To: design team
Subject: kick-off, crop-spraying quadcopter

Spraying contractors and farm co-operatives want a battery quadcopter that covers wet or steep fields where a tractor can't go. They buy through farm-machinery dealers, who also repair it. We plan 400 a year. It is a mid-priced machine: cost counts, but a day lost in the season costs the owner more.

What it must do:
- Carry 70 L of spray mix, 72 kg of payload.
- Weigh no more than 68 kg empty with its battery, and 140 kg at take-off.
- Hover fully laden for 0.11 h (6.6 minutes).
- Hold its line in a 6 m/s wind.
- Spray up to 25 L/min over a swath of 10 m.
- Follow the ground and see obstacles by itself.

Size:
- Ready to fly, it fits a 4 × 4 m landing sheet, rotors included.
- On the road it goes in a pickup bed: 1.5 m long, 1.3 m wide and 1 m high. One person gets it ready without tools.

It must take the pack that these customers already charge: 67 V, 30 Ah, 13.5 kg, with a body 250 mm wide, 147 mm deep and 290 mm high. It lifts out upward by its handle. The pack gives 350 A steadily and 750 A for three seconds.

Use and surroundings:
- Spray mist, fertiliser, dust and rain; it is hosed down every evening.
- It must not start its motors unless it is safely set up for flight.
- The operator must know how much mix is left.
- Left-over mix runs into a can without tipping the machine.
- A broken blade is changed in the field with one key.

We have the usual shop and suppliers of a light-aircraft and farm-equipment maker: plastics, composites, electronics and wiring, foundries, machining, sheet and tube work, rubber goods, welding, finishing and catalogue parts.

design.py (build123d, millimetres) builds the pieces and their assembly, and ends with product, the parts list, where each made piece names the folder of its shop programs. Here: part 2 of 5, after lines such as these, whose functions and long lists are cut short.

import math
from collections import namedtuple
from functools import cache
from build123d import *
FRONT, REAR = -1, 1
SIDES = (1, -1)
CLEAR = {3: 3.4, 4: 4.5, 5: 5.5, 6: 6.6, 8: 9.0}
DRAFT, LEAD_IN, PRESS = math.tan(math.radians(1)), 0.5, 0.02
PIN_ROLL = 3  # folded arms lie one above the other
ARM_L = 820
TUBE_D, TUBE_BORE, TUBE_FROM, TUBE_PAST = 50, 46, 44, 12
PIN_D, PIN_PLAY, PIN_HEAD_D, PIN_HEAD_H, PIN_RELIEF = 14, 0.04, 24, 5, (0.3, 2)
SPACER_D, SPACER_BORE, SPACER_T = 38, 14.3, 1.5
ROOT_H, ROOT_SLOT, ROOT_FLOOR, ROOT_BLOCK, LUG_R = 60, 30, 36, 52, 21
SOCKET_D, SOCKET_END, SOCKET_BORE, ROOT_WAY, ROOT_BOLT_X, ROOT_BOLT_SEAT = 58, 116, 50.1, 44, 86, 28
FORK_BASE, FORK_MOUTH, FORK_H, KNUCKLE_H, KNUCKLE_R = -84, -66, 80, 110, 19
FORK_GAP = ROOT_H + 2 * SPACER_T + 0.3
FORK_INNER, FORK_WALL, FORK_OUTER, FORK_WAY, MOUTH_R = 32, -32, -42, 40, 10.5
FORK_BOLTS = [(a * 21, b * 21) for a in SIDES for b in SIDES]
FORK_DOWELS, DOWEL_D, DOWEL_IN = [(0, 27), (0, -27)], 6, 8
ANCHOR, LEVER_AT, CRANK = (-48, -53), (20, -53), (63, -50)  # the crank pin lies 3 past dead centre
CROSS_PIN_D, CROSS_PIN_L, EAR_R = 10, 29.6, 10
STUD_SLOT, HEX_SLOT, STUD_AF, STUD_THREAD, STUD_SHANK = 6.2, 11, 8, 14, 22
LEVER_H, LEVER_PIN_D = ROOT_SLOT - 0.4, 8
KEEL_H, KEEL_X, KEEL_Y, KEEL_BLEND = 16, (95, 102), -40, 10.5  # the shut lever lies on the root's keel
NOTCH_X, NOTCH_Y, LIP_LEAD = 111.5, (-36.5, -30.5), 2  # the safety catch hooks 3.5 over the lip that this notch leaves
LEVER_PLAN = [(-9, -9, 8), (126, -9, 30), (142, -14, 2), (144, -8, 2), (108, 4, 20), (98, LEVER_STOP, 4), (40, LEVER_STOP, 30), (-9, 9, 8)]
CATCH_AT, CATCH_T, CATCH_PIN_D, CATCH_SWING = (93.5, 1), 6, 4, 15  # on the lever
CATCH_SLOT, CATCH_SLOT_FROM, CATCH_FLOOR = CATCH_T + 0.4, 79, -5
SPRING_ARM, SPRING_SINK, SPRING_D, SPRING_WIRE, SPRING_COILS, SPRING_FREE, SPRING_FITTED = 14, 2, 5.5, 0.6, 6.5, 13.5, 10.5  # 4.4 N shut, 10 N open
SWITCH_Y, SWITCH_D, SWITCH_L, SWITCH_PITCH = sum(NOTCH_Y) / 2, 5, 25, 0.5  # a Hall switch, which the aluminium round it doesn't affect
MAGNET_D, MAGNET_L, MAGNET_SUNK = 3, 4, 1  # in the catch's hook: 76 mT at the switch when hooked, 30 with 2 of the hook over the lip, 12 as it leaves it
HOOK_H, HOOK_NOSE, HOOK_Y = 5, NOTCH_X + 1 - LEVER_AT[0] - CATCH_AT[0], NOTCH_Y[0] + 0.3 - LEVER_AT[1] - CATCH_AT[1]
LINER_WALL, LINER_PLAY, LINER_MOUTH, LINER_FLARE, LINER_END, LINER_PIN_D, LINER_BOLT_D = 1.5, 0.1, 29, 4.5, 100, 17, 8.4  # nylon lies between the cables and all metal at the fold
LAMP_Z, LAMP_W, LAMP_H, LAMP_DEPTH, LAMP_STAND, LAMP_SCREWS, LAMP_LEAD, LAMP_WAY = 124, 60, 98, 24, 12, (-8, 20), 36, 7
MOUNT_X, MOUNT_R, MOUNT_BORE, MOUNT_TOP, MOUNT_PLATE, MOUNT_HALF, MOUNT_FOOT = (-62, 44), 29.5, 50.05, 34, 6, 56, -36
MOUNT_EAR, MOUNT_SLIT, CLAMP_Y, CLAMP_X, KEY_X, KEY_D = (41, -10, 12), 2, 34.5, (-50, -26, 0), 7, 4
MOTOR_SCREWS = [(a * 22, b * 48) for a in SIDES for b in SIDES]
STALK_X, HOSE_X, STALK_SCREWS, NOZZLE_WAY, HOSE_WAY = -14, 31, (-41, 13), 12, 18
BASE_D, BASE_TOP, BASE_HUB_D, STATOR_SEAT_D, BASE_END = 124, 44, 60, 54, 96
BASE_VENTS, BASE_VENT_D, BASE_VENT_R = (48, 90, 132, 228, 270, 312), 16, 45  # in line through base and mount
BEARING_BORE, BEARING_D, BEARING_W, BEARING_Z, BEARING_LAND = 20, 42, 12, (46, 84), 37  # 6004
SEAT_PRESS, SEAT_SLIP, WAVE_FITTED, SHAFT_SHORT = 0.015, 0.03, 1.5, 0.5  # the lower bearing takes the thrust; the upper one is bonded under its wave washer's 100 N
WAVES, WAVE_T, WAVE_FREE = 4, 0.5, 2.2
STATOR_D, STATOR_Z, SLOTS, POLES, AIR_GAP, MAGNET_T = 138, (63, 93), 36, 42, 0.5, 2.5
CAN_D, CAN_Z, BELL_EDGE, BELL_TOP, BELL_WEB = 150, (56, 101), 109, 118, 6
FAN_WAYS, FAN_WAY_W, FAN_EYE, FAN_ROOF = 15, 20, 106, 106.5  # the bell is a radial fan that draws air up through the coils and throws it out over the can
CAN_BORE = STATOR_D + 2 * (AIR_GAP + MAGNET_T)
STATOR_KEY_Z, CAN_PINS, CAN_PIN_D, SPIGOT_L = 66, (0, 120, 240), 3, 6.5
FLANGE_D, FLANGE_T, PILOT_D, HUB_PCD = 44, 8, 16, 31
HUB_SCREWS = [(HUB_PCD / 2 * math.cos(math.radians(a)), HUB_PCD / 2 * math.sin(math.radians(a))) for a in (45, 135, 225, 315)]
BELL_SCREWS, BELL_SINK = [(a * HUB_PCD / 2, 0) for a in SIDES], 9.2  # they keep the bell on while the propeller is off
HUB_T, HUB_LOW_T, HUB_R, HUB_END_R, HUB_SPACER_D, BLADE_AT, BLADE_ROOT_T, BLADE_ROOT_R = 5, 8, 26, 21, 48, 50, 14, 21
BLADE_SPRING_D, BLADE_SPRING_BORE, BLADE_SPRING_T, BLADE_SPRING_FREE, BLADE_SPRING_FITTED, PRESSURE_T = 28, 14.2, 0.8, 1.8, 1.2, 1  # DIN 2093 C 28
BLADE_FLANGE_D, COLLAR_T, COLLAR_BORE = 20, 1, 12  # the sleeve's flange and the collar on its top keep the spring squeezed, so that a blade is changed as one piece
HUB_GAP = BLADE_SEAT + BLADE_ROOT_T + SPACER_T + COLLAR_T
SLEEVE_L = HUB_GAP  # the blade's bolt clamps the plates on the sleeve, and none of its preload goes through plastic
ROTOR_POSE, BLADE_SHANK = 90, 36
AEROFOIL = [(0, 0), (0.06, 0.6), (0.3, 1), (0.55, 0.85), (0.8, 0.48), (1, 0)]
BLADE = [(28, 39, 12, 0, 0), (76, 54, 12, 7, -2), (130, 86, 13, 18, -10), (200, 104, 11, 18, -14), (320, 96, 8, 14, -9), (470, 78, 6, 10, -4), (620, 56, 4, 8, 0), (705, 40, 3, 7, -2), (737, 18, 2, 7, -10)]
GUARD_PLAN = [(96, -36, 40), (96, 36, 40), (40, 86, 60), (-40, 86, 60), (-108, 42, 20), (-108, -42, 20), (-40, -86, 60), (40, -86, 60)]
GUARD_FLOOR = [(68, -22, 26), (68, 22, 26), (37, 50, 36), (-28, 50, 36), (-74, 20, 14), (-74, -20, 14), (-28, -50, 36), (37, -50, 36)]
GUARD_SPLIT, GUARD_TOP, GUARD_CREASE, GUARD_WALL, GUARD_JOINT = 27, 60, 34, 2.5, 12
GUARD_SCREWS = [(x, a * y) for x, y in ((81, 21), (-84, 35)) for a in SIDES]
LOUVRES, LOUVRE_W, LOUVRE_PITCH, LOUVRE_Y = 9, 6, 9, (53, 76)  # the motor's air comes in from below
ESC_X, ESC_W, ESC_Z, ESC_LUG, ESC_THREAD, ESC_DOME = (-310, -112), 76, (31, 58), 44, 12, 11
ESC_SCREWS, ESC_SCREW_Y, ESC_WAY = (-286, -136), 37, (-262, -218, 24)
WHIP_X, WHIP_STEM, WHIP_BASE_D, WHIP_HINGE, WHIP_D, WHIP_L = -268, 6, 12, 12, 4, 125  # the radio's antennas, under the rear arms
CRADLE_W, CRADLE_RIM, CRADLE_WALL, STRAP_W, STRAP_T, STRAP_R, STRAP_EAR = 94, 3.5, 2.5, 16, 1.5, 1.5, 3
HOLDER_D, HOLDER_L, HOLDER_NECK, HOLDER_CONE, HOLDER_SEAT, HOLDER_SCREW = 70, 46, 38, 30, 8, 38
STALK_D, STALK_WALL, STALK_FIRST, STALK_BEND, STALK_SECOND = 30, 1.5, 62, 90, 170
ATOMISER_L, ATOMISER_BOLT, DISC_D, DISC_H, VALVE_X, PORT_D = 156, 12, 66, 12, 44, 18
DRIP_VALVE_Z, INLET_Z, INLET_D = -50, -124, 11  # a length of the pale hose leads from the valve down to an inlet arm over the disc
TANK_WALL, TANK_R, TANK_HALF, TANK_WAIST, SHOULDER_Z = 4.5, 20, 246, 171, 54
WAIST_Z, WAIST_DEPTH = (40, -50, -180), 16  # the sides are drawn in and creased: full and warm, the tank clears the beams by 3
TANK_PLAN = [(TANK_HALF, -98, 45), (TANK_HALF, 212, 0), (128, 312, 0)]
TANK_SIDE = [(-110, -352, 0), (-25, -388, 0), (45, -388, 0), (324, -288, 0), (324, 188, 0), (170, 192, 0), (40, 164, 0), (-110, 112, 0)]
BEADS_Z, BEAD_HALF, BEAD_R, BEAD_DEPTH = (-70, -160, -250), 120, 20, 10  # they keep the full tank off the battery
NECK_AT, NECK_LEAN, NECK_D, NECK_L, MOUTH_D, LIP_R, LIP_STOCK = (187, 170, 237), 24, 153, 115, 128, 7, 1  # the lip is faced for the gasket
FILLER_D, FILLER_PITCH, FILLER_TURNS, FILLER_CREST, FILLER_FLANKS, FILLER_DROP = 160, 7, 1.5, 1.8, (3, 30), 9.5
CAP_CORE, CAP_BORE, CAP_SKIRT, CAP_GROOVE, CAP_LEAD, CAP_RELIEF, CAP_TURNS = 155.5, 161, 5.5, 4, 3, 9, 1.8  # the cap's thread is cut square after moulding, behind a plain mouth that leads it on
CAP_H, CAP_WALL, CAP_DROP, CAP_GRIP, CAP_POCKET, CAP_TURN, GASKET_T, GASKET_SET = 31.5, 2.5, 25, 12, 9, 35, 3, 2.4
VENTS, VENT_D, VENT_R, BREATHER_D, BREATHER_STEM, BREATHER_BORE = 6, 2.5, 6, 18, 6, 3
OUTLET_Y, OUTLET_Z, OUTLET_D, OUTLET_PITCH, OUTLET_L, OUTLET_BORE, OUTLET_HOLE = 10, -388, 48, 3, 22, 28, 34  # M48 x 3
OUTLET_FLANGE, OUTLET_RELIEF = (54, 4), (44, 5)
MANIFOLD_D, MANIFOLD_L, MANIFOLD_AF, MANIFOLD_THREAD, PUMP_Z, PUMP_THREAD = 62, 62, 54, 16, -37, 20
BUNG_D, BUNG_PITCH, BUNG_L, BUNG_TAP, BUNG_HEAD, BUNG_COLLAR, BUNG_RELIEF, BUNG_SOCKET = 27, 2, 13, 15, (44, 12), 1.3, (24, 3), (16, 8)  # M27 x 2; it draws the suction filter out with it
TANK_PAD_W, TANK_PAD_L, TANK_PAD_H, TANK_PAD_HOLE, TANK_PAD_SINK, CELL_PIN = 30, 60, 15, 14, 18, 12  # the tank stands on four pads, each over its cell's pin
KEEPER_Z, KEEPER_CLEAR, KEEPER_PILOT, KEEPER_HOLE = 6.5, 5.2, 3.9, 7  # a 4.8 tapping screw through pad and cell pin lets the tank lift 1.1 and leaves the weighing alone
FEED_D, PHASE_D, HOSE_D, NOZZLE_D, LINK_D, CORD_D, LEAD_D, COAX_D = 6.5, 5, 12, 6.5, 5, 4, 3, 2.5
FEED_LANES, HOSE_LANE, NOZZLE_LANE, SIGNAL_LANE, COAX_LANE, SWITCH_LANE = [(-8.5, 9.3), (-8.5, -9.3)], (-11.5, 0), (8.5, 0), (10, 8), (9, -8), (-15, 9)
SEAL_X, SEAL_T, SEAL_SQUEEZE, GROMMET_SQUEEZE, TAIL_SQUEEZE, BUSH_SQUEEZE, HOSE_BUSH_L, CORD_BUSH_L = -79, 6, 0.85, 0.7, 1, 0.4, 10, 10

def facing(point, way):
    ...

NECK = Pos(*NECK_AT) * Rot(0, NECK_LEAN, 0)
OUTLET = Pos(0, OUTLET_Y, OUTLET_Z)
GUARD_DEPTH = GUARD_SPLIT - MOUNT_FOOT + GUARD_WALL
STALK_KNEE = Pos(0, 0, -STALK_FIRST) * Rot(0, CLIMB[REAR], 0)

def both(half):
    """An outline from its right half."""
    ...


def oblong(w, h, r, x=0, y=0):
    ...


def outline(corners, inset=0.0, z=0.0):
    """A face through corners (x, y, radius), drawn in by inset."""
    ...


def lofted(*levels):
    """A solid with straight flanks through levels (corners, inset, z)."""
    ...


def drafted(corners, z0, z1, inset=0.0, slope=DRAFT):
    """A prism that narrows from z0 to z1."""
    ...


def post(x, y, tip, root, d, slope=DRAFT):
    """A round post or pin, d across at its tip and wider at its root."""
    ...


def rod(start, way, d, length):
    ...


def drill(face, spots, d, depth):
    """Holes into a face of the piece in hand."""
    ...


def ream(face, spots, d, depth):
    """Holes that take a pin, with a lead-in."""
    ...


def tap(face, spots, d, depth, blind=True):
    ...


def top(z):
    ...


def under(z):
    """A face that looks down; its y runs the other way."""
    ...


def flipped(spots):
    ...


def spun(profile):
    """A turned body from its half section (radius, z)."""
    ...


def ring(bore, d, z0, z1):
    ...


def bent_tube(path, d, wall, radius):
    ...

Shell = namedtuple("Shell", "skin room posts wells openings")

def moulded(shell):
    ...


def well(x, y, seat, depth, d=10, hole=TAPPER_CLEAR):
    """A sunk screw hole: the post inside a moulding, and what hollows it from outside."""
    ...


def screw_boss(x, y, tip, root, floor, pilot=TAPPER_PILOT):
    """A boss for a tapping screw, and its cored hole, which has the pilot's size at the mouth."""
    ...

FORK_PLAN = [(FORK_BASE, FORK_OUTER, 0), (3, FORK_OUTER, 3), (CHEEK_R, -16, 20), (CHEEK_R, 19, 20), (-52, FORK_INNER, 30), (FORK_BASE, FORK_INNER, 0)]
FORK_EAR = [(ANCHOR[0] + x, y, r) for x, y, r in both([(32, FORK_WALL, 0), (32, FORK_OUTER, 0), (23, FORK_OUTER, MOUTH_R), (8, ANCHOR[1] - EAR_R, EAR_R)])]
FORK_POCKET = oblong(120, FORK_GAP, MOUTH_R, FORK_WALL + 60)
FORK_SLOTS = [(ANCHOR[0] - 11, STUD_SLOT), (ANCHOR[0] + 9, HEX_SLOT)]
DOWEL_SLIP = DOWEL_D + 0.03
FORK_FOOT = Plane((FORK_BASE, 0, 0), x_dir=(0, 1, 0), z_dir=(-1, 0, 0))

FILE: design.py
def make_fork():
    with BuildPart() as fork:
        extrude(outline(FORK_PLAN), FORK_H / 2, both=True)
        Cylinder(KNUCKLE_R, KNUCKLE_H)
        extrude(outline(FORK_EAR), CROSS_PIN_L / 2, both=True)
        extrude(Plane.YZ.offset(FORK_MOUTH) * outline(FORK_POCKET), 100, mode=Mode.SUBTRACT)
        with Locations((20, FORK_WALL, 0)):  # the wall's end is the stop of the open arm
            Box(40, 40, FORK_GAP, mode=Mode.SUBTRACT)
        for start, width in FORK_SLOTS:
            with BuildSketch(Plane.XZ.offset(-FORK_WALL - 1)):
                with Locations((start + 40, 0)):
                    SlotOverall(80, width)
            extrude(amount=40, mode=Mode.SUBTRACT)
        ream(top(KNUCKLE_H / 2), [(0, 0)], PIN_D, KNUCKLE_H)
        ream(top(CROSS_PIN_L / 2), [ANCHOR], CROSS_PIN_D, CROSS_PIN_L)
        drill(FORK_FOOT, [(0, 0)], FORK_WAY, FORK_MOUTH - FORK_BASE)
        drill(FORK_FOOT, FORK_BOLTS, CLEAR[8], FORK_MOUTH - FORK_BASE)
        ream(FORK_FOOT, FORK_DOWELS, DOWEL_SLIP, FORK_MOUTH - FORK_BASE)
    return fork.part


def root_plan():
    half, (x, y) = ROOT_H / 2, LEVER_AT
    with BuildSketch() as plan:
        Circle(LUG_R)
        add(outline([(0, 0, 0), (0, y - EAR_R, 12), (x + 12, y - EAR_R, EAR_R), (ROOT_FLOOR, -half, 6.5), (ROOT_BLOCK, -half, 0), (ROOT_BLOCK, half, 0), (ROOT_FLOOR, half, 20), (-5, LUG_R - 0.7, 0)]))
        fillet(plan.vertices().sort_by_distance((0, -LUG_R, 0))[0], 6.5)
    return plan.sketch


def socket_plan(stock=0):
    half, end = ROOT_H / 2, SOCKET_END + stock
    return outline([(ROOT_BLOCK - 1, -half, 0), (KEEL_X[0], -half, KEEL_BLEND), (KEEL_X[1], KEEL_Y, 0), (SOCKET_END - LIP_LEAD, KEEL_Y, 0), (end, KEEL_Y + LIP_LEAD + stock, 0), (end, half, 0), (ROOT_BLOCK - 1, half, 0)])


def socket_section():
    with BuildSketch() as section:
        Circle(SOCKET_D / 2)
        Rectangle(1 - KEEL_Y, KEEL_H, align=(Align.MAX, Align.CENTER))
        fillet(section.vertices().filter_by_position(Axis.X, KEEL_Y + 1, 0), KEEL_BLEND)
    return section.sketch


NOTCH_FLOOR, SWITCH_WAY = Plane.YZ.offset(NOTCH_X), NOTCH_X - KEEL_X[0] + 3


def make_arm_root():
    half = ROOT_H / 2
    with BuildPart() as root:
        extrude(Plane.YZ.offset(ROOT_BLOCK) * socket_section(), SOCKET_END - ROOT_BLOCK, dir=(1, 0, 0))
        extrude(socket_plan(), half, both=True, mode=Mode.INTERSECT)
        extrude(root_plan(), half, both=True)
        extrude(NOTCH_FLOOR * outline(oblong(NOTCH_Y[1] - NOTCH_Y[0], ROOT_H, 0, SWITCH_Y)), SOCKET_END - NOTCH_X, mode=Mode.SUBTRACT)
        tap(NOTCH_FLOOR, [(SWITCH_Y, 0)], SWITCH_D, SWITCH_WAY, blind=False)
        with Locations((ROOT_FLOOR - 50, 0, 0)):
            Box(100, 200, ROOT_SLOT, mode=Mode.SUBTRACT)
        mouth = Plane.YZ.offset(SOCKET_END)
        ream(mouth, [(0, 0)], SOCKET_BORE, SOCKET_END - TUBE_FROM)
        drill(mouth, [(0, 0)], ROOT_WAY, SOCKET_END - ROOT_FLOOR)
        ream(top(half), [(0, 0)], PIN_D, ROOT_H)
        drill(top(half), [(ROOT_BOLT_X, 0)], CLEAR[5], ROOT_H)
        for face in (top(half), under(-half)):
            drill(face, [(ROOT_BOLT_X, 0)], 12, half - ROOT_BOLT_SEAT)
        ream(top(half), [LEVER_AT], LEVER_PIN_D - PRESS, ROOT_H)
        ream(under(-half), flipped([LEVER_AT]), LEVER_PIN_D - PRESS, 1)
    return root.part


CRANK_ON_LEVER = (CRANK[0] - LEVER_AT[0], CRANK[1] - LEVER_AT[1])
LEVER_SLOTS = [(CRANK_ON_LEVER[0] - 9, HEX_SLOT), (CRANK_ON_LEVER[0] + 11, STUD_SLOT)]
SPRING_SEAT = Plane((CATCH_AT[0] + SPRING_ARM, CATCH_FLOOR - SPRING_SINK, 0), z_dir=(0, 1, 0))


def make_latch_lever():
    with BuildPart() as lever:
        with BuildSketch(top(-LEVER_H / 2)):
            add(outline(LEVER_PLAN))
        extrude(amount=LEVER_H)
        for end, width in LEVER_SLOTS:
            with BuildSketch(Plane.XZ):
                with Locations((end - 40, 0)):
                    SlotOverall(80, width)
            extrude(amount=30, both=True, mode=Mode.SUBTRACT)
        ream(top(LEVER_H / 2), [(0, 0)], LEVER_PIN_D + 0.1, LEVER_H)
        ream(top(LEVER_H / 2), [CRANK_ON_LEVER], CROSS_PIN_D, LEVER_H)
        with BuildSketch(Plane.XZ.offset(-CATCH_FLOOR)):
            with Locations((CATCH_SLOT_FROM + 40, 0)):
                SlotOverall(80, CATCH_SLOT)
        extrude(amount=-30, mode=Mode.SUBTRACT)
        drill(SPRING_SEAT.offset(SPRING_SINK), [(0, 0)], SPRING_D + 0.5, SPRING_SINK)
        ream(top(LEVER_H / 2), [CATCH_AT], CATCH_PIN_D - PRESS, LEVER_H)
    return lever.part


def catch_plan():
    """About its pin. The heel rests on the floor of the lever's slot; squeezed, the trigger lies on it and the hook is free."""
    floor, swing = CATCH_FLOOR - CATCH_AT[1], math.radians(CATCH_SWING)
    seat, nose, hook = floor - SPRING_SINK + SPRING_FITTED, HOOK_NOSE, HOOK_Y
    trigger = [(x, x * math.tan(swing) + floor / math.cos(swing), r) for x, r in ((20, 1), (37, 1.5))]
    return outline([(-11, floor, 1), (0, floor, 4), (9, 0, 1), (SPRING_ARM - 3.8, seat, 1.6), (SPRING_ARM + 3.8, seat, 1.6), *trigger, (37, 7.7, 1.5), (12, 9, 3),
                    (9.5, hook + HOOK_H, 2), (nose + LIP_LEAD, hook + HOOK_H, 0), (nose, hook + HOOK_H - LIP_LEAD, 0), (nose, hook, 0), (4.2, hook, 1.6), (4.2, 10, 2), (-11, -0.5, 2)])


HOOK_FACE = Plane((HOOK_NOSE, HOOK_Y + HOOK_H / 2, 0), z_dir=(-1, 0, 0))


def make_safety_catch():
    with BuildPart() as catch:
        extrude(catch_plan(), CATCH_T / 2, both=True)
        ream(top(CATCH_T / 2), [(0, 0)], CATCH_PIN_D + 0.1, CATCH_T)
        drill(HOOK_FACE, [(0, 0)], MAGNET_D + 0.1, MAGNET_SUNK + MAGNET_L)
    return catch.part


def make_catch_magnet():
    """Bonded in, south pole out, and covered with the same epoxy."""
    return spun(pin_profile(MAGNET_D, MAGNET_L, 0.1))


def make_catch_spring():
    return ring(SPRING_D - 2 * SPRING_WIRE, SPRING_D, 0, SPRING_FITTED)


STUD_SPAN = math.dist(ANCHOR, CRANK)
STUD_L = round(STUD_SPAN + CROSS_PIN_D)


def make_latch_stud():
    with BuildPart() as stud:
        with BuildSketch():
            RegularPolygon(STUD_AF / 2, 6, major_radius=False)
        extrude(amount=STUD_L / 2 - STUD_SHANK, both=True)
        add(Pos(0, 0, -STUD_L / 2) * spun(pin_profile(5, STUD_L, 0.6)))
    return stud.part


def pin_profile(d, length, edge=0.5):
    return [(0, 0), (d / 2 - edge, 0), (d / 2, edge), (d / 2, length - edge), (d / 2 - edge, length), (0, length)]


CROSS_PIN = pin_profile(CROSS_PIN_D - PIN_PLAY, CROSS_PIN_L)


def make_cross_pin():
    """The anchor pin and the crank pin differ in their thread's pitch only."""
    with BuildPart() as pin:
        add(spun(CROSS_PIN))
        tap(Plane.YZ.offset(CROSS_PIN_D / 2), [(0, CROSS_PIN_L / 2)], 5, CROSS_PIN_D, blind=False)
    return pin.part


PIN_L, PIN_R = KNUCKLE_H + 0.1, (PIN_D - PIN_PLAY) / 2  # the washer seats on the pin and leaves the fork free
PIVOT_PIN = [(0, -PIN_L), (PIN_R - 1, -PIN_L), (PIN_R, 1 - PIN_L), (PIN_R, -PIN_RELIEF[1]), (PIN_R - PIN_RELIEF[0], -PIN_RELIEF[1]), (PIN_R - PIN_RELIEF[0], 0),
             (PIN_HEAD_D / 2, 0), (PIN_HEAD_D / 2, PIN_HEAD_H - 2), (PIN_HEAD_D / 2 - 2, PIN_HEAD_H), (0, PIN_HEAD_H)]


def make_pivot_pin():
    with BuildPart() as pin:
        add(spun(PIVOT_PIN))
        tap(under(-PIN_L), [(0, 0)], 6, 13)
    return pin.part


def make_washer(thickness):
    with BuildPart() as washer:
        Cylinder(SPACER_D / 2, thickness, align=(Align.CENTER, Align.CENTER, Align.MIN))
        drill(top(thickness), [(0, 0)], SPACER_BORE, thickness)
    return washer.part


def make_friction_washer():
    return make_washer(SPACER_T)


def make_arm_switch():
    return spun(pin_profile(SWITCH_D, SWITCH_L, 0.3))


@cache
def root_liner():
    """One of two like halves: a pad on the lug, a duct with a flared mouth that runs on into the tube, and sleeves over the pivot pin and the root's bolt."""
    high, r, throat, nose = ROOT_SLOT / 2 - LINER_PLAY, ROOT_WAY / 2 - 2 * LINER_PLAY, ROOT_FLOOR - 0.5, LUG_R - 1
    along, ceiling = Pos(0, 0, -0.3) * Rot(0, 90, 0), high - LINER_WALL
    pad = [(x, a * y, radius) for a in SIDES for x, y, radius in [(-nose, nose - 4, 16), (LINER_MOUTH - 1.5, r + LINER_FLARE + 1, 2), (LINER_MOUTH + 1, r - 4, 0)][::a]]
    outside = [(0, LINER_MOUTH), (r + LINER_FLARE, LINER_MOUTH), (r + LINER_FLARE, LINER_MOUTH + 1), (r, throat), (r, LINER_END), (0, LINER_END)]
    bell = [(0, LINER_MOUTH - 1, 0), (r + LINER_FLARE, LINER_MOUTH - 1, 0), (r - LINER_WALL, throat - 0.5, 6), (r - LINER_WALL, LINER_END + 1, 0), (0, LINER_END + 1, 0)]
    with BuildPart() as duct:
        add(along * spun(outside))
        add(drafted(oblong(LINER_END - LINER_MOUTH, 80, 0, (LINER_MOUTH + LINER_END) / 2), 0, high), mode=Mode.INTERSECT)
    with BuildPart() as room:
        add(along * Solid.revolve(Plane.XZ * outline(bell), 360, Axis.Z))
        add(drafted(pad, -1, ceiling, -0.5).split(Plane.YZ.offset(LINER_MOUTH + 0.3), Keep.BOTTOM))
        add(drafted(oblong(300, 100, 0), -1, ceiling), mode=Mode.INTERSECT)
    sleeves = [(0, LINER_PIN_D, SPACER_BORE), (ROOT_BOLT_X, LINER_BOLT_D, CLEAR[5])]
    skin = duct.part.fuse(drafted(pad, ceiling, high), post(0, 0, 0, high - 0.5, LINER_PIN_D))
    return Shell(skin, room.part, [post(x, 0, 0, high - 0.5, d) for x, d, _ in sleeves], [], [post(x, 0, high + 1, -1, bore, DRAFT / 1.5) for x, _, bore in sleeves])


def make_root_liner():
    return moulded(root_liner())


def make_cable_seal(end):
    """Plugs the fork's cable way, and is slit to each of its holes; the rear one also passes a hose, an atomiser's cord and a coax."""
    ways = [(FEED_LANES, FEED_D), ([SIGNAL_LANE], CORD_D), ([SWITCH_LANE], LEAD_D)] + [([HOSE_LANE], HOSE_D), ([NOZZLE_LANE], NOZZLE_D), ([COAX_LANE], COAX_D)] * (end == REAR)
    with BuildPart() as seal:
        with BuildSketch(Plane.YZ):
            Circle(FORK_WAY / 2 + SEAL_SQUEEZE)
            for lanes, d in ways:
                with Locations(*lanes):
                    Circle(d / 2 + 0.05, mode=Mode.SUBTRACT)
        extrude(amount=SEAL_T / 2, both=True)
    return seal.part


def make_front_cable_seal():
    return make_cable_seal(FRONT)


def make_rear_cable_seal():
    return make_cable_seal(REAR)


def make_arm_tube(side):
    """In the arm's coordinates, as it comes cut and drilled from the tube maker."""
    with BuildPart() as tube:
        with BuildSketch(Plane.YZ.offset(TUBE_FROM)):
            Circle(TUBE_D / 2)
            Circle(TUBE_BORE / 2, mode=Mode.SUBTRACT)
        extrude(amount=ARM_L + TUBE_PAST - TUBE_FROM)
        with BuildSketch():
            with Locations((ARM_L + (ESC_WAY[0] + ESC_WAY[1]) / 2, 0)):
                SlotOverall(ESC_WAY[1] - ESC_WAY[0], ESC_WAY[2])
        extrude(amount=TUBE_D, mode=Mode.SUBTRACT)
        with BuildSketch(Plane.XZ):
            with Locations((ARM_L + KEY_X + 8, 0)):
                SlotOverall(20.2, 4.2)
        extrude(amount=TUBE_D, mode=Mode.SUBTRACT)
        drill(under(-TUBE_D / 2), [(ARM_L + STALK_X, 0)], NOZZLE_WAY + 2, 5)
        drill(under(-TUBE_D / 2), [(ARM_L + WHIP_X, 0)], WHIP_STEM + 0.1, 5)  # a drain in the front arms
        add(Rot(-side * PIN_ROLL, 0, 0) * rod((ROOT_BOLT_X, 0, -TUBE_D), (0, 0, 1), 5.1, 2 * TUBE_D), mode=Mode.SUBTRACT)  # the root's bolt clocks the tube
    return tube.part


def make_right_arm_tube():
    return make_arm_tube(1)


def make_left_arm_tube():
    return make_arm_tube(-1)


def make_whip_base():
    """The origin is the hinge; the slot's walls stop the whip hanging and folded."""
    r = WHIP_D / 2
    with BuildPart() as base:
        add(spun([(0, -5), (WHIP_BASE_D / 2 - 2, -5), (WHIP_BASE_D / 2, WHIP_HINGE), (WHIP_STEM / 2, WHIP_HINGE), (WHIP_STEM / 2, WHIP_HINGE + 5), (0, WHIP_HINGE + 5)]))
        with Locations((r, 0, r)):
            Box(20, WHIP_D + 0.2, 20, align=(Align.MAX, Align.CENTER, Align.MAX), mode=Mode.SUBTRACT)
        drill(Plane.XZ.offset(WHIP_BASE_D / 2), [(0, 0)], 2.1, WHIP_BASE_D)
    return base.part


def make_whip():
    r = WHIP_D / 2
    with BuildPart() as whip:
        add(spun([(0, r / 2), (r / 2, r / 2), (r, 0), (r, -20), (r - 0.75, -WHIP_L), (0, -WHIP_L)]))
        add(rod((0, -4, 0), (0, 1, 0), 2, 8))
    return whip.part


# ---------------------------------------------------------------- rotor drive

def mount_section(bore=MOUNT_BORE):
    ear, low, high = MOUNT_EAR
    with BuildSketch() as section:
        Circle(MOUNT_R)
        add(outline(oblong(2 * MOUNT_HALF, MOUNT_PLATE, 1.5, 0, MOUNT_TOP - MOUNT_PLATE / 2)))
        add(outline(both([(14, 10, 0), (21, MOUNT_TOP - 1, 0)])))
        add(outline(both([(9, MOUNT_FOOT, 1.5), (15, -20, 0)])))
        add(outline([(20, low, 0), (ear, low, 1.5), (ear, high, 1.5), (20, high, 0)]))
        Circle(bore / 2, mode=Mode.SUBTRACT)
    return section.sketch


def make_motor_mount():
    ear, low, high = MOUNT_EAR
    with BuildPart() as mount:
        extrude(Plane.YZ.offset(MOUNT_X[0]) * mount_section(), MOUNT_X[1] - MOUNT_X[0], dir=(1, 0, 0))
        with Locations((0, ear, 0)):
            Box(200, 2 * ear, MOUNT_SLIT, mode=Mode.SUBTRACT)
        drill(top(MOUNT_TOP), MOTOR_SCREWS, CLEAR[6], MOUNT_PLATE)
        drill(top(MOUNT_TOP), BASE_VENT_SPOTS, BASE_VENT_D, MOUNT_PLATE)
        clamps = [(x, CLAMP_Y) for x in CLAMP_X]
        drill(top(0), clamps, CLEAR[5], -low)
        tap(top(high), clamps, 5, high, blind=False)
        foot = under(MOUNT_FOOT)
        tap(foot, [(x, 0) for x in STALK_SCREWS], 5, 13, blind=False)
        drill(foot, [(STALK_X, 0)], NOZZLE_WAY, 14)
        drill(foot, [(HOSE_X, 0)], HOSE_WAY, 16)
        drill(Plane.XZ.offset(MOUNT_R), [(KEY_X, 0)], KEY_D - PRESS, 7)
    return mount.part

BASE_OUTSIDE = [(BASE_D / 2 - 0.5, MOUNT_TOP), (BASE_D / 2, MOUNT_TOP + 0.5), (BASE_D / 2, BASE_TOP - 1), (BASE_D / 2 - 1, BASE_TOP), (BASE_HUB_D / 2, BASE_TOP), (BASE_HUB_D / 2, STATOR_Z[0]),
                (STATOR_SEAT_D / 2 - 0.02, STATOR_Z[0]), (STATOR_SEAT_D / 2 - 0.02, BASE_END - 1), (STATOR_SEAT_D / 2 - 1.02, BASE_END)]
LOW_SEAT_R, TOP_SEAT_R, WAVE_Z = (BEARING_D - SEAT_PRESS) / 2, (BEARING_D + SEAT_SLIP) / 2, BEARING_Z[1] - WAVE_FITTED
BASE_TOP_BORE = [(TOP_SEAT_R + 0.5, BASE_END), (TOP_SEAT_R, BASE_END - 0.5), (TOP_SEAT_R, WAVE_Z), (BEARING_LAND / 2, WAVE_Z)]
BASE_LOW_BORE = [(BEARING_LAND / 2, BEARING_Z[0] + BEARING_W), (LOW_SEAT_R, BEARING_Z[0] + BEARING_W), (LOW_SEAT_R, MOUNT_TOP + 1), (LOW_SEAT_R + 1, MOUNT_TOP)]
BASE_VENT_SPOTS = [(BASE_VENT_R * math.cos(math.radians(a)), BASE_VENT_R * math.sin(math.radians(a))) for a in BASE_VENTS]
STATOR_KEY_FACE = Plane.XZ.offset(STATOR_SEAT_D / 2)


def make_motor_base():
    with BuildPart() as base:
        add(spun(BASE_OUTSIDE + BASE_TOP_BORE + BASE_LOW_BORE))
        tap(top(BASE_TOP), MOTOR_SCREWS, 6, BASE_TOP - MOUNT_TOP, blind=False)
        drill(top(BASE_TOP), BASE_VENT_SPOTS, BASE_VENT_D, BASE_TOP - MOUNT_TOP)
        drill(STATOR_KEY_FACE, [(0, STATOR_KEY_Z)], KEY_D - PRESS, 10)
    return base.part


FLANGE_Z, SHAFT_R, PILOT_END = BELL_TOP - BELL_WEB, BEARING_BORE / 2 + 0.005, BELL_TOP + HUB_LOW_T + 4
SHAFT_END = BEARING_Z[0] + SHAFT_SHORT
SHAFT = [(0, SHAFT_END), (SHAFT_R - 1, SHAFT_END), (SHAFT_R, SHAFT_END + 1), (SHAFT_R, BASE_END), (12.5, BASE_END), (12.5, FLANGE_Z - FLANGE_T), (FLANGE_D / 2, FLANGE_Z - FLANGE_T),
         (FLANGE_D / 2, FLANGE_Z), (PILOT_D / 2 - 0.02, FLANGE_Z), (PILOT_D / 2 - 0.02, PILOT_END - 1), (PILOT_D / 2 - 1.02, PILOT_END), (0, PILOT_END)]


def make_motor_shaft():
    with BuildPart() as shaft:
        add(spun(SHAFT))
        tap(under(SHAFT_END), [(0, 0)], 8, 16)
        tap(top(FLANGE_Z), HUB_SCREWS, 5, FLANGE_T, blind=False)
        tap(top(FLANGE_Z), BELL_SCREWS, 4, FLANGE_T, blind=False)
    return shaft.part


SPIGOT_R, SPIGOT_Z = CAN_BORE / 2 - 0.02, CAN_Z[1] - SPIGOT_L
CAN_PIN_FACES = [Plane(Rot(0, 0, a) * facing((CAN_D / 2, 0, CAN_Z[1] - SPIGOT_L / 2), (1, 0, 0))) for a in CAN_PINS]
BELL_OUTSIDE = [(SPIGOT_R - 0.5, SPIGOT_Z), (SPIGOT_R, SPIGOT_Z + 0.5), (SPIGOT_R, CAN_Z[1]), (CAN_D / 2, CAN_Z[1]), (CAN_D / 2, BELL_EDGE - 1), (CAN_D / 2 - 1, BELL_EDGE), (HUB_R + 12, BELL_EDGE + 4), (HUB_R + 2, BELL_TOP)]
BELL_INSIDE = [(PILOT_D / 2, BELL_TOP), (PILOT_D / 2, FLANGE_Z + 0.5), (PILOT_D / 2 + 0.5, FLANGE_Z), (FLANGE_D / 2 + 2, FLANGE_Z), (HUB_R + 6, FLANGE_Z - 3), (FAN_EYE / 2, FAN_ROOF + 0.5),
               (FAN_EYE / 2, CAN_Z[1]), (SPIGOT_R - 3, CAN_Z[1]), (SPIGOT_R - 3, SPIGOT_Z)]
FAN_START, FAN_TURN = FAN_EYE / 2 - FAN_WAY_W / 2 - 2, 180 / FAN_WAYS  # the can's pins go into three of the vanes


def make_motor_bell():
    with BuildPart() as bell:
        add(spun(BELL_OUTSIDE + BELL_INSIDE))
        with BuildSketch(top(FAN_ROOF)):
            with PolarLocations(FAN_START + 25, FAN_WAYS, FAN_TURN):
                Rectangle(50, FAN_WAY_W)
        extrude(amount=SPIGOT_Z - FAN_ROOF, mode=Mode.SUBTRACT)
        drill(top(BELL_TOP), HUB_SCREWS, CLEAR[5], BELL_WEB)
        with Locations(*[(x, y, BELL_TOP) for x, y in BELL_SCREWS]):
            CounterSinkHole(CLEAR[4] / 2, BELL_SINK / 2, BELL_WEB + 1, 90)
        for face in CAN_PIN_FACES:
            drill(face, [(0, 0)], CAN_PIN_D - PRESS, 7)
    return bell.part


def make_stator():
    low, high = STATOR_Z
    with BuildPart() as stator:
        add(spun([(STATOR_SEAT_D / 2, low), (48, low), (48, high), (42, high), (42, low + 6), (31, low + 6), (31, high), (STATOR_SEAT_D / 2, high)]))
        with BuildSketch(top(low)):
            with PolarLocations(STATOR_D / 2 - 11.2, SLOTS):
                Polygon((-11, -2.4), (9, -2.4), (9.4, -4.8), (11, -4.8), (11, 4.8), (9.4, 4.8), (9, 2.4), (-11, 2.4), align=None)
        extrude(amount=high - low)
        with BuildSketch(top(low - 5)):  # coils
            with PolarLocations(STATOR_D / 2 - 11.5, SLOTS):
                Polygon((-8, -3.8), (8, -5), (8, 5), (-8, 3.8), align=None)
        extrude(amount=high - low + 10)
        with BuildSketch(top(low)):  # air ways in the carrier
            with PolarLocations(36.5, 15):
                Circle(5)
        extrude(amount=6, mode=Mode.SUBTRACT)
        extrude(outline(oblong(KEY_D + 0.1, 4.4, 0, 0, -STATOR_SEAT_D / 2), z=low), 2 * (STATOR_KEY_Z - low), mode=Mode.SUBTRACT)  # keyway
    return stator.part


def make_magnet_ring():
    with BuildPart() as can:
        add(ring(CAN_BORE, CAN_D, *CAN_Z))
        with BuildSketch(top(STATOR_Z[0])):
            with PolarLocations(CAN_BORE / 2 - MAGNET_T / 2 + 0.25, POLES):
                Rectangle(MAGNET_T + 0.5, 8.5)
        extrude(amount=STATOR_Z[1] - STATOR_Z[0])
        for face in CAN_PIN_FACES:
            drill(face, [(0, 0)], CAN_PIN_D + 0.03, 4)
    return can.part


def make_outer_ring():
    return ring(27.1, BEARING_D, 0, BEARING_W)


def make_inner_ring():
    return ring(BEARING_BORE, 27, 0, BEARING_W)


def make_wave_washer():
    rise = (WAVE_FITTED + 0.3 - WAVE_T) / 2
    angles = [math.radians(10 * k) for k in range(36)]
    rims = [Edge.make_spline([Vector(r * math.cos(a), r * math.sin(a), rise * (1 + math.cos(WAVES * a)) - 0.15) for a in angles], periodic=True, parameters=list(range(37))) for r in (18, 20.7)]
    return Solid.extrude(Face.make_surface_from_curves(*rims), (0, 0, WAVE_T))


BLADE_SPOTS = [(a * BLADE_AT, 0) for a in SIDES]
HUB_HOLES = [([(0, 0)], PILOT_D + 0.3), (HUB_SCREWS, CLEAR[5]), (BLADE_SPOTS, 8.3)]


def hub_plan():
    with BuildSketch() as plan:
        add(outline([(x * a, y * a, r) for a in SIDES for x, y, r in ((0, -HUB_R - 0.5, 100), (BLADE_AT + HUB_END_R, 1 - HUB_END_R, 20), (BLADE_AT + HUB_END_R, HUB_END_R - 1, 20))]))
    return plan.sketch


def make_hub_plate():
    with BuildPart() as plate:
        extrude(hub_plan(), HUB_T)
        for spots, d in HUB_HOLES:
            drill(top(HUB_T), spots, d, HUB_T)
    return plate.part


def make_lower_hub_plate():
    """Tapped, so that a blade is changed from above with one key."""
    with BuildPart() as plate:
        extrude(hub_plan(), HUB_LOW_T)
        for spots, d in HUB_HOLES[:2]:
            drill(top(HUB_LOW_T), spots, d, HUB_LOW_T)
        tap(top(HUB_LOW_T), BLADE_SPOTS, 8, HUB_LOW_T, blind=False)
    return plate.part


def bush_profile(bore, d, length, edge=0.5):
    return [(d / 2 - edge, 0), (d / 2, edge), (d / 2, length - edge), (d / 2 - edge, length), (bore / 2, length), (bore / 2, 0)]


HUB_SPACER, STAKE_R = bush_profile(PILOT_D + 0.5, HUB_SPACER_D, HUB_GAP), (COLLAR_BORE - PIN_PLAY) / 2
BLADE_SLEEVE = [(BLADE_FLANGE_D / 2, 0), (BLADE_FLANGE_D / 2, COLLAR_T), (PIN_R, COLLAR_T), (PIN_R, SLEEVE_L - COLLAR_T), (STAKE_R, SLEEVE_L - COLLAR_T), (STAKE_R, SLEEVE_L), (4.1, SLEEVE_L), (4.1, 0)]
BEARING_SPACER = bush_profile(BEARING_BORE + 0.2, 25, BEARING_Z[1] - BEARING_Z[0] - BEARING_W, 0.3)


def make_bearing_spacer():
    """The shaft's screw clamps both inner rings through it, and not through the balls."""
    return spun(BEARING_SPACER)


def make_hub_spacer():
    with BuildPart() as spacer:
        add(spun(HUB_SPACER))
        drill(top(HUB_GAP), HUB_SCREWS, CLEAR[5], HUB_GAP)
    return spacer.part


def make_blade_sleeve():
    return spun(BLADE_SLEEVE)


def make_blade_collar():
    """The sleeve's end is staked into its chamfer."""
    r = COLLAR_BORE / 2
    return spun([(r, 0), (SPACER_D / 2, 0), (SPACER_D / 2, COLLAR_T), (r + 0.5, COLLAR_T), (r, COLLAR_T - 0.5)])


def make_pressure_washer():
    """Spreads the disc spring's force over the friction washer."""
    return make_washer(PRESSURE_T)


def make_blade_spring():
    inner, outer, low, high = BLADE_SPRING_BORE / 2, BLADE_SPRING_D / 2, -0.15, BLADE_SPRING_FITTED + 0.15
    return spun([(outer, high - BLADE_SPRING_T), (outer, high), (inner, low + BLADE_SPRING_T), (inner, low)])


def aerofoil(x, chord, thick, twist, sweep_back, turning):
    """A cambered section whose leading edge lies toward +y when the blade turns anticlockwise."""
    place, camber = Pos(x, turning * sweep_back, 0) * Rot(turning * twist, 0, 0), 0.003 * twist * chord
    edges = []
    for face in SIDES:
        points = [(place * Pos(0, turning * chord * (0.5 - t), face * thick / 2 * rise + camber * 4 * t * (1 - t))).position for t, rise in AEROFOIL]
        edges.append(Edge.make_spline(points, parameters=list(range(len(points)))))
    return Wire(edges)


def make_blade(turning):
    with BuildPart() as blade:
        with BuildSketch(top(-BLADE_ROOT_T / 2)):
            Circle(BLADE_ROOT_R)
            with Locations((BLADE_SHANK / 2, 0)):
                Rectangle(BLADE_SHANK, 2 * BLADE_ROOT_R)
        extrude(amount=BLADE_ROOT_T)
        add(Solid.make_loft([aerofoil(*row, turning) for row in BLADE]))
        drill(top(BLADE_ROOT_T / 2), [(0, 0)], PIN_D + 0.1, BLADE_ROOT_T)
    return blade.part


def make_ccw_blade():
    return make_blade(1)


def make_cw_blade():
    return make_blade(-1)


def across(corners, x0, x1):
    """A prism along x from an outline in (y, z)."""
    return Solid.extrude(Plane.YZ.offset(x0) * outline(corners), (x1 - x0, 0, 0))


@cache
def upper_guard():
    high = GUARD_TOP - GUARD_SPLIT
    skin = lofted((GUARD_PLAN, 0, 0), (GUARD_PLAN, 1.5, high - 7), (GUARD_PLAN, 6, high))
    room = lofted((GUARD_PLAN, GUARD_WALL - 0.06, -1), (GUARD_PLAN, GUARD_WALL + 1.45, high - 7.8), (GUARD_PLAN, GUARD_WALL + 4.9, high - GUARD_WALL))
    bosses = [screw_boss(x, y, GUARD_JOINT, high, high - GUARD_WALL) for x, y in GUARD_SCREWS]
    leads = across(both([(19, -1, 0), (17, 24, 5)]), -120, -95)
    return Shell(skin, room, [b[0] for b in bosses], [], [*[b[1] for b in bosses], leads, post(0, 0, high + 1, high - GUARD_WALL - 0.5, CAN_D + 3)])


def make_upper_guard():
    return moulded(upper_guard())


@cache
def lower_guard():
    """Upside down."""
    skin = lofted((GUARD_PLAN, 0, 0), (GUARD_PLAN, 2.5, GUARD_CREASE), (GUARD_FLOOR, 0, GUARD_DEPTH))
    room = lofted((GUARD_PLAN, GUARD_WALL - 0.07, -1), (GUARD_PLAN, GUARD_WALL + 2.45, GUARD_CREASE - 1), (GUARD_FLOOR, 1, GUARD_DEPTH - GUARD_WALL))
    wells = [well(x, y, -GUARD_JOINT, GUARD_DEPTH, 9) for x, y in GUARD_SCREWS]
    tube = across(both([(TUBE_D / 2 + 2, -1, 0), (TUBE_D / 2 + 1, GUARD_SPLIT + TUBE_D / 2 + 1, TUBE_D / 2)]), -120, -70)
    holes = [(x, CLEAR[5]) for x in STALK_SCREWS] + [(STALK_X, NOZZLE_WAY), (HOSE_X, HOSE_WAY)]
    near, far = LOUVRE_Y
    louvres = [drafted(oblong(LOUVRE_W, far - near, 2, LOUVRE_PITCH * (n - (LOUVRES - 1) / 2), a * (near + far) / 2), GUARD_CREASE - 2, GUARD_DEPTH + 1, -0.3) for a in SIDES for n in range(LOUVRES)]
    return Shell(skin, room, [w[0] for w in wells], [w[1] for w in wells], [tube, *louvres, *[post(x, 0, GUARD_DEPTH + 1, GUARD_DEPTH - 4, d) for x, d in holes]])


def make_lower_guard():
    return moulded(lower_guard())


ESC_MID, ESC_L = sum(ESC_X) / 2, ESC_X[1] - ESC_X[0]
ESC_SPOTS = [(x, a * ESC_SCREW_Y) for x in ESC_SCREWS for a in SIDES]


def make_speed_controller():
    low, high = ESC_Z
    with BuildPart() as case:
        add(lofted(*[(oblong(ESC_L, ESC_W, 14, ESC_MID), inset, z) for inset, z in ((0, low), (0, high - 11), (3, high - 7))]))
        with BuildSketch(top(high - 7)):  # fins
            with Locations((ESC_MID + 26, 0)):
                with GridLocations(1, 7.5, 1, 9):
                    Rectangle(ESC_L - 76, 2.5)
        extrude(amount=7)
        add(drafted(oblong(44, ESC_W - 10, 16, ESC_X[0] + 27), high - 7, high + ESC_DOME, slope=0.2))  # the dome over its capacitors
        fillet(case.faces().sort_by(Axis.Z)[-1].edges(), 9)
        add([rod((x, y, low), (0, 0, 1), 2 * (ESC_LUG - ESC_SCREW_Y), ESC_THREAD + 2) for x, y in ESC_SPOTS])
        drill(under(low), ESC_SPOTS, 4, ESC_THREAD)
    return case.part


@cache
def cradle():
    high, plan = ESC_Z[0] - CRADLE_RIM, oblong(ESC_L, CRADLE_W, 12, ESC_MID)
    skin = drafted(plan, 0, high)
    room = drafted(plan, -1, high - CRADLE_WALL, CRADLE_WALL)
    saddle = rod((ESC_X[0] - 1, 0, -CRADLE_RIM), (1, 0, 0), TUBE_D, ESC_L + 2)
    way = drafted(oblong(ESC_WAY[1] - ESC_WAY[0], ESC_WAY[2] + 2, 6, (ESC_WAY[0] + ESC_WAY[1]) / 2 + 8), high - 4, high + 1)
    return Shell(skin, room, [post(x, y, 0, high, 9.5) for x, y in ESC_SPOTS], [], [saddle, way, *[post(x, y, high + 1, -1, CLEAR[4], DRAFT / 1.5) for x, y in ESC_SPOTS]])


def make_controller_cradle():
    return moulded(cradle())


STRAP_SWEEP = math.degrees(math.acos((STRAP_T + STRAP_R - STRAP_EAR) / (TUBE_D / 2 + STRAP_T + STRAP_R)))
STRAP_KNEE = (TUBE_D / 2 + STRAP_T + STRAP_R) * math.sin(math.radians(STRAP_SWEEP))


def make_strap():
    r, (s, c) = TUBE_D / 2, (math.sin(math.radians(STRAP_SWEEP)), math.cos(math.radians(STRAP_SWEEP)))
    with BuildPart() as strap:
        with BuildSketch(Plane.YZ):
            with BuildLine():
                for radius, z in ((r, STRAP_EAR), (r + STRAP_T, STRAP_EAR - STRAP_T)):
                    ThreePointArc((-radius * s, -radius * c), (0, -radius), (radius * s, -radius * c))
                    for a in SIDES:
                        TangentArc((a * STRAP_KNEE, z), (a * radius * s, -radius * c), tangent=(-a, 0))
                        Line((a * STRAP_KNEE, z), (a * ESC_LUG, z))
                for a in SIDES:
                    Line((a * ESC_LUG, STRAP_EAR), (a * ESC_LUG, STRAP_EAR - STRAP_T))
            make_face()
        extrude(amount=STRAP_W / 2, both=True)
        drill(top(STRAP_EAR), [(0, a * ESC_SCREW_Y) for a in SIDES], CLEAR[4], STRAP_T)
    return strap.part


# ---------------------------------------------------------------- spray system

HOLDER_OUTSIDE = [(HOLDER_D / 2, 0), (HOLDER_D / 2, -HOLDER_SEAT), (HOLDER_NECK / 2, -HOLDER_CONE), (HOLDER_NECK / 2, 1 - HOLDER_L), (HOLDER_NECK / 2 - 1, -HOLDER_L)]
HOLDER_INSIDE = [(STALK_D / 2 + 0.55, -HOLDER_L), (STALK_D / 2 + 0.05, 0.5 - HOLDER_L), (STALK_D / 2 + 0.05, -HOLDER_SEAT), (11, -HOLDER_SEAT), (11, 0)]
HOLDER_SPOTS = [(x - STALK_X, 0) for x in STALK_SCREWS]


def make_stalk_holder():
    with BuildPart() as holder:
        add(spun(HOLDER_OUTSIDE + HOLDER_INSIDE))
        drill(top(0), HOLDER_SPOTS, CLEAR[5], HOLDER_L)
        drill(top(1.5 - HOLDER_SEAT), HOLDER_SPOTS, 10, HOLDER_L)
        drill(Plane.XZ.offset(HOLDER_NECK / 2), [(0, -HOLDER_SCREW)], CLEAR[4], HOLDER_NECK)
    return holder.part


STALK_END = STALK_KNEE * Pos(0, 0, -STALK_SECOND)
STALK_PATH = [Vector(), STALK_KNEE.position, STALK_END.position]
STALK_HOLES = [Vector(0, -STALK_D / 2, HOLDER_SEAT - HOLDER_SCREW), (STALK_END * Pos(0, -STALK_D / 2, ATOMISER_BOLT)).position]


def make_stalk():
    with BuildPart() as stalk:
        add(bent_tube(STALK_PATH, STALK_D, STALK_WALL, STALK_BEND))
        add([rod(at, (0, 1, 0), CLEAR[4], STALK_D) for at in STALK_HOLES], mode=Mode.SUBTRACT)
    return stalk.part


def make_bush(bore, d, length):
    """Lines a way through guard and mount, and opens toward the bend above it."""
    inner, outer = bore / 2 + 0.3, d / 2 + BUSH_SQUEEZE
    return spun([(inner, 0), (outer, 0), (outer, length - 1), (outer - 0.8, length), (inner + 1.3, length), (inner, 3)])


def make_hose_bush():
    return make_bush(HOSE_D, HOSE_WAY, HOSE_BUSH_L)


def make_cord_bush():
    return make_bush(NOZZLE_D, NOZZLE_WAY, CORD_BUSH_L)


def make_lamp_bush():
    return make_bush(LEAD_D, LAMP_WAY, 4)


def make_atomiser():
    low = -ATOMISER_L
    with BuildPart() as body:
        add(spun([(0, 0), (STALK_D / 2 + 0.05, 0), (STALK_D / 2 + 0.05, 24), (HOLDER_NECK / 2, 24), (HOLDER_NECK / 2, 6), (26, 4), (30, -4), (30, -84), (22, -98), (22, low + 8), (25, low + 4), (25, low), (5.05, low), (5.05, low + 24), (0, low + 24)]))
        add([Pos(0, 0, low + 16) * Rot(0, 0, a) * Solid.make_box(4, 3, 48, Plane((20, -1.5, 0))) for a in range(0, 360, 45)])
        add(Pos(VALVE_X, 0, 0) * spun([(0, DRIP_VALVE_Z), (10, DRIP_VALVE_Z), (10, -8), (PORT_D / 2, -6), (PORT_D / 2, 10), (0, 10)]))  # anti-drip valve
        add(rod((20, 0, -38), (1, 0, 0), 14, VALVE_X - 20))
        arm = Vector(VALVE_X - 16, 0, INLET_Z - 8 - (low + 10))
        add([rod((16, 0, low + 10), arm, INLET_D, arm.length), rod((VALVE_X, 0, INLET_Z), (0, 0, -1), PORT_D, 15)])
        drill(Plane.XZ.offset(HOLDER_NECK / 2), [(0, ATOMISER_BOLT)], CLEAR[4], HOLDER_NECK)
    return body.part


def make_atomiser_disc():
    low = -ATOMISER_L
    with BuildPart() as disc:
        add(spun([(0, low + 23.9), (5, low + 23.9), (5, low - 1), (16, low - 1), (16, low - 2.5), (5, low - 2.5), (5, low - 5), (20, low - 7), (DISC_D / 2, low - DISC_H + 3), (DISC_D / 2, low - DISC_H), (0, low - DISC_H - 2)]))
        with BuildSketch(top(low - DISC_H + 1)):  # vanes
            with PolarLocations(DISC_D / 2 - 6.5, 24):
                Rectangle(12, 2)
        extrude(amount=7)
    return disc.part


@cache
def tank_body(inset=0.0):
    """The closed moulding, or the room in it."""
    high, deepest, low = WAIST_Z
    waist = [(TANK_WAIST, low, 60), (TANK_WAIST - WAIST_DEPTH, deepest, 60), (TANK_WAIST, high, 40)]
    section = both([(TANK_WAIST - 50, -420, 0), (TANK_WAIST, -330, 60), *waist, (TANK_WAIST, SHOULDER_Z, 8), (300, SHOULDER_Z, 0), (300, 220, 0)])
    with BuildPart() as tank:
        extrude(outline(both(TANK_PLAN), inset, -420), 640)
        extrude(Plane.XZ * outline(section, inset), 400, both=True, mode=Mode.INTERSECT)
        extrude(Plane.YZ * outline(TANK_SIDE, inset), 400, both=True, mode=Mode.INTERSECT)
        fillet(sharp_edges(tank.part), TANK_R - inset)
        bead = Solid.revolve(outline(both([(BEAD_HALF + BEAD_R + inset, 0, 0), (BEAD_HALF + BEAD_R + inset, BEAD_R + inset, BEAD_R + inset - 0.5)])), 360, Axis.X)
        add([Pos(0, TANK_PLAN[0][1] + BEAD_DEPTH - BEAD_R, z) * Rot(180, 0, 0) * bead for z in BEADS_Z], mode=Mode.SUBTRACT)
        fillet(sharp_edges(tank.part), 10 - inset)
        r, face = NECK_D / 2 - inset, LIP_STOCK - inset
        add(NECK * Solid.revolve(Plane.XZ * outline([(0, face, 0), (r, face, LIP_R - inset), (r, -NECK_L, 0), (0, -NECK_L, 0)]), 360, Axis.Z))
        fillet(sharp_edges(tank.part).filter_by(lambda edge: edge.center().Z > 0), 4 + inset)
    return tank.part


def sharp_edges(body):
    faces, found = body.faces(), ShapeList()
    for edge in body.edges():
        normals = [f.normal_at(edge @ 0.5) for f in faces if any(edge.is_same(e) for e in f.edges())]
        found += [edge] if len(normals) == 2 and normals[0].dot(normals[1]) < 0.999 else []
    return found


MOUTH, SUMP = Plane(NECK * Rot(0, 0, 90)), Plane(OUTLET * Rot(180, 0, 0))


FLANK_R = (CAP_CORE + FILLER_D) / 4


def ridge(root, crest, width, flanks, high, quarters):
    """Quarter turns of a right-hand ridge, counted from +x, where its load flank lies at the height high on the radius FLANK_R."""
    load, back = (math.tan(math.radians(angle)) for angle in flanks)
    foot, tip = root - 0.8, high + (crest - FLANK_R) * load
    section = [(foot, high + (foot - FLANK_R) * load), (crest, tip), (crest, tip + width), (foot, tip + width + (crest - foot) * back)]
    quarter = Solid.sweep(Plane.XZ * Face(Wire.make_polygon(section)), Edge.make_helix(FILLER_PITCH, FILLER_PITCH / 4, FLANK_R, (0, 0, high)), is_frenet=True)
    return [Pos(0, 0, n * FILLER_PITCH / 4) * Rot(0, 0, 90 * n) * quarter for n in quarters]


@cache
def tank_moulding():
    """The outside as moulded, with the neck's thread."""
    return tank_body().fuse(*[NECK * part for part in ridge(NECK_D / 2, FILLER_D / 2, FILLER_CREST, FILLER_FLANKS, -FILLER_DROP, range(-round(4 * FILLER_TURNS), 0))])


def make_tank():
    with BuildPart() as tank:
        add(tank_moulding())
        add(tank_body(TANK_WALL), mode=Mode.SUBTRACT)
        drill(MOUTH.offset(LIP_STOCK + 1), [(0, 0)], FILLER_D, LIP_STOCK + 1)
        drill(MOUTH, [(0, 0)], MOUTH_D, TANK_WALL + 1)
        drill(SUMP, [(0, 0)], OUTLET_HOLE, TANK_WALL + 1)
    return tank.part


def make_tank_pad():
    """Hot-plate welded under the tank's shoulder, in a jig with the cells' pins."""
    with BuildPart() as pad:
        Box(TANK_PAD_W, TANK_PAD_L, TANK_PAD_H, align=(Align.CENTER, Align.CENTER, Align.MIN))
        with Locations(under(0)):
            CounterSinkHole(TANK_PAD_HOLE / 2, TANK_PAD_SINK / 2, TANK_PAD_H, 90)
        drill(Plane.YZ.offset(TANK_PAD_W / 2), [(0, KEEPER_Z)], KEEPER_PILOT, TANK_PAD_W)
        drill(Plane.YZ.offset(TANK_PAD_W / 2), [(0, KEEPER_Z)], KEEPER_CLEAR, TANK_PAD_W / 2)
    return pad.part


OUTLET_SHANK = [(OUTLET_D / 2 - 2, -OUTLET_L), (OUTLET_D / 2, 2 - OUTLET_L)]
OUTLET_GROOVE = [(OUTLET_D / 2, -OUTLET_FLANGE[1] - OUTLET_RELIEF[1]), (OUTLET_RELIEF[0] / 2, -OUTLET_FLANGE[1] - OUTLET_RELIEF[1]), (OUTLET_RELIEF[0] / 2, -OUTLET_FLANGE[1])]
OUTLET_PILOT = [(OUTLET_FLANGE[0] / 2, 0), (OUTLET_HOLE / 2 - 0.1, 0), (OUTLET_HOLE / 2 - 0.1, 2.5), (OUTLET_HOLE / 2 - 0.6, 3)]


def make_outlet():
    """Spin-welded under the tank, with its thread indexed so that the pumps lie across."""
    flange = (OUTLET_FLANGE[0] / 2, -OUTLET_FLANGE[1])
    return spun([*OUTLET_SHANK, *OUTLET_GROOVE, flange, *OUTLET_PILOT, (OUTLET_BORE / 2, 3), (OUTLET_BORE / 2, -OUTLET_L)])


CAP_RIB, CAP_SPIGOT, CAP_FLANK = (140, 145), (133.6, 136.8), CAP_DROP - FILLER_DROP - 0.15
CAP_INSIDE = [(CAP_BORE / 2 + 0.5, 0), (CAP_BORE / 2 + 0.5, CAP_LEAD), (CAP_CORE / 2, CAP_LEAD), (CAP_CORE / 2, CAP_DROP)]
VENT_SPOTS = [(VENT_R * math.cos(2 * math.pi * n / VENTS), VENT_R * math.sin(2 * math.pi * n / VENTS)) for n in range(VENTS)]


@cache
def cap():
    """Under its top a spigot holds the gasket and a round rib presses it."""
    r, ceiling, seal = CAP_CORE / 2 + CAP_SKIRT - 0.3, CAP_H - CAP_WALL, CAP_DROP + GASKET_SET
    with BuildPart() as skin:
        add(spun([(0, 0), (r + 0.3, 0), (r, CAP_H - 2), (r - 2, CAP_H), (0, CAP_H)]))
        add([Rot(0, 0, a) * drafted(oblong(3, 2.6, 1, r), 0, CAP_H - 4, slope=0.55 * DRAFT) for a in range(0, 360, 15)])
    pockets = [[(a * CAP_GRIP, -52, 6), (a * 50, -32, 20), (a * 50, 32, 20), (a * CAP_GRIP, 52, 6)] for a in SIDES]
    posts = [drafted(p, ceiling + 1, ceiling - CAP_POCKET, -CAP_WALL, 5 * DRAFT) for p in pockets]
    ribs = [spun([(bore / 2, ceiling + 1), (bore / 2 + 0.1, tip), (d / 2 - 0.1, tip), (d / 2, ceiling + 1)]) for (bore, d), tip in ((CAP_RIB, seal), (CAP_SPIGOT, CAP_DROP + 0.6))]
    holes = [post(x, y, CAP_H + 1, ceiling - 1, d, DRAFT / 2) for spots, d in (([(0, 0)], BREATHER_STEM), (VENT_SPOTS, VENT_D)) for x, y in spots]
    room = post(0, 0, ceiling, -1, CAP_CORE - 0.6, 0.55 * DRAFT)
    return Shell(skin.part, room, [*posts, *ribs], [drafted(p, CAP_H + 1, CAP_H - CAP_POCKET, -0.3, 5 * DRAFT) for p in pockets], holes)


def make_tank_cap():
    with BuildPart() as lid:
        add(moulded(cap()))
        add(spun([(CAP_RIB[1] / 2, 0), *CAP_INSIDE, (CAP_RIB[1] / 2, CAP_DROP)]), mode=Mode.SUBTRACT)
        add(ring(CAP_RIB[1], 2 * CAP_INSIDE[0][0], CAP_DROP - CAP_RELIEF, CAP_DROP), mode=Mode.SUBTRACT)
        for groove in ridge(CAP_CORE / 2, CAP_BORE / 2, CAP_GROOVE, (0, 0), CAP_FLANK, range(-10, 1)):
            add(Rot(0, 0, -CAP_TURN) * groove, mode=Mode.SUBTRACT)
    return lid.part


def make_breather():
    """Two ways: its skirt lies under the cap's vents and lets air in as the pumps draw; the bill on its hollow stem lets it out from 1 kPa. Both keep splashes in."""
    r, stem, bore, ceiling = BREATHER_D / 2, BREATHER_STEM / 2, BREATHER_BORE / 2, CAP_H - CAP_WALL
    with BuildPart() as valve:
        add(spun([(bore, ceiling - 2), (stem, ceiling - 2), (r, ceiling - 0.6), (r, ceiling), (stem, ceiling), (stem, CAP_H), (stem + 0.6, CAP_H), (stem - 0.4, CAP_H + 1.5),
                  (stem - 0.4, CAP_H + 5), (0, CAP_H + 5), (0, CAP_H + 4), (bore, CAP_H + 1)]))
        for a in SIDES:
            add(across([(a * 0.6, CAP_H + 5.1, 0), (a * stem, CAP_H + 1.6, 0), (a * stem, CAP_H + 5.1, 0)], -stem, stem), mode=Mode.SUBTRACT)
        extrude(outline(oblong(BREATHER_BORE, 0.1, 0), z=CAP_H + 1), 4, mode=Mode.SUBTRACT)
    return valve.part


GASKET = (CAP_SPIGOT[1] - 0.8, CAP_CORE - 1.5)  # stretched over the spigot, it stays in the cap


def make_cap_gasket():
    return ring(*GASKET, 0, GASKET_T)


def make_strainer():
    r = MOUTH_D / 2 - 0.3
    return spun([(0, -70), (r - 16, -70), (r, -8), (r, 0), (r + 2, 0), (r + 2, 1.5), (r - 1, 1.5), (r - 1, -8), (r - 16.8, -69), (0, -69)])


MANIFOLD_OUTSIDE = [(0, -MANIFOLD_L), (MANIFOLD_D / 2 - 3, -MANIFOLD_L), (MANIFOLD_D / 2, 3 - MANIFOLD_L), (MANIFOLD_D / 2, -1), (MANIFOLD_D / 2 - 1, 0)]
MANIFOLD_SEAL = (OUTLET_BORE, OUTLET_D - 0.2, 2, 1.6)  # bore, outside, thickness free and fitted
PUMP_SEAL = (PUMP_THREAD + 0.2, 29, 2, 1.6)
BUNG_SEAL = (BUNG_D - 0.4, 38, 3, 2.4)  # it stays on the plug's collar
MANIFOLD_FLOOR, MANIFOLD_BORE, MANIFOLD_FLAT = -MANIFOLD_THREAD - MANIFOLD_SEAL[3], 25, -20
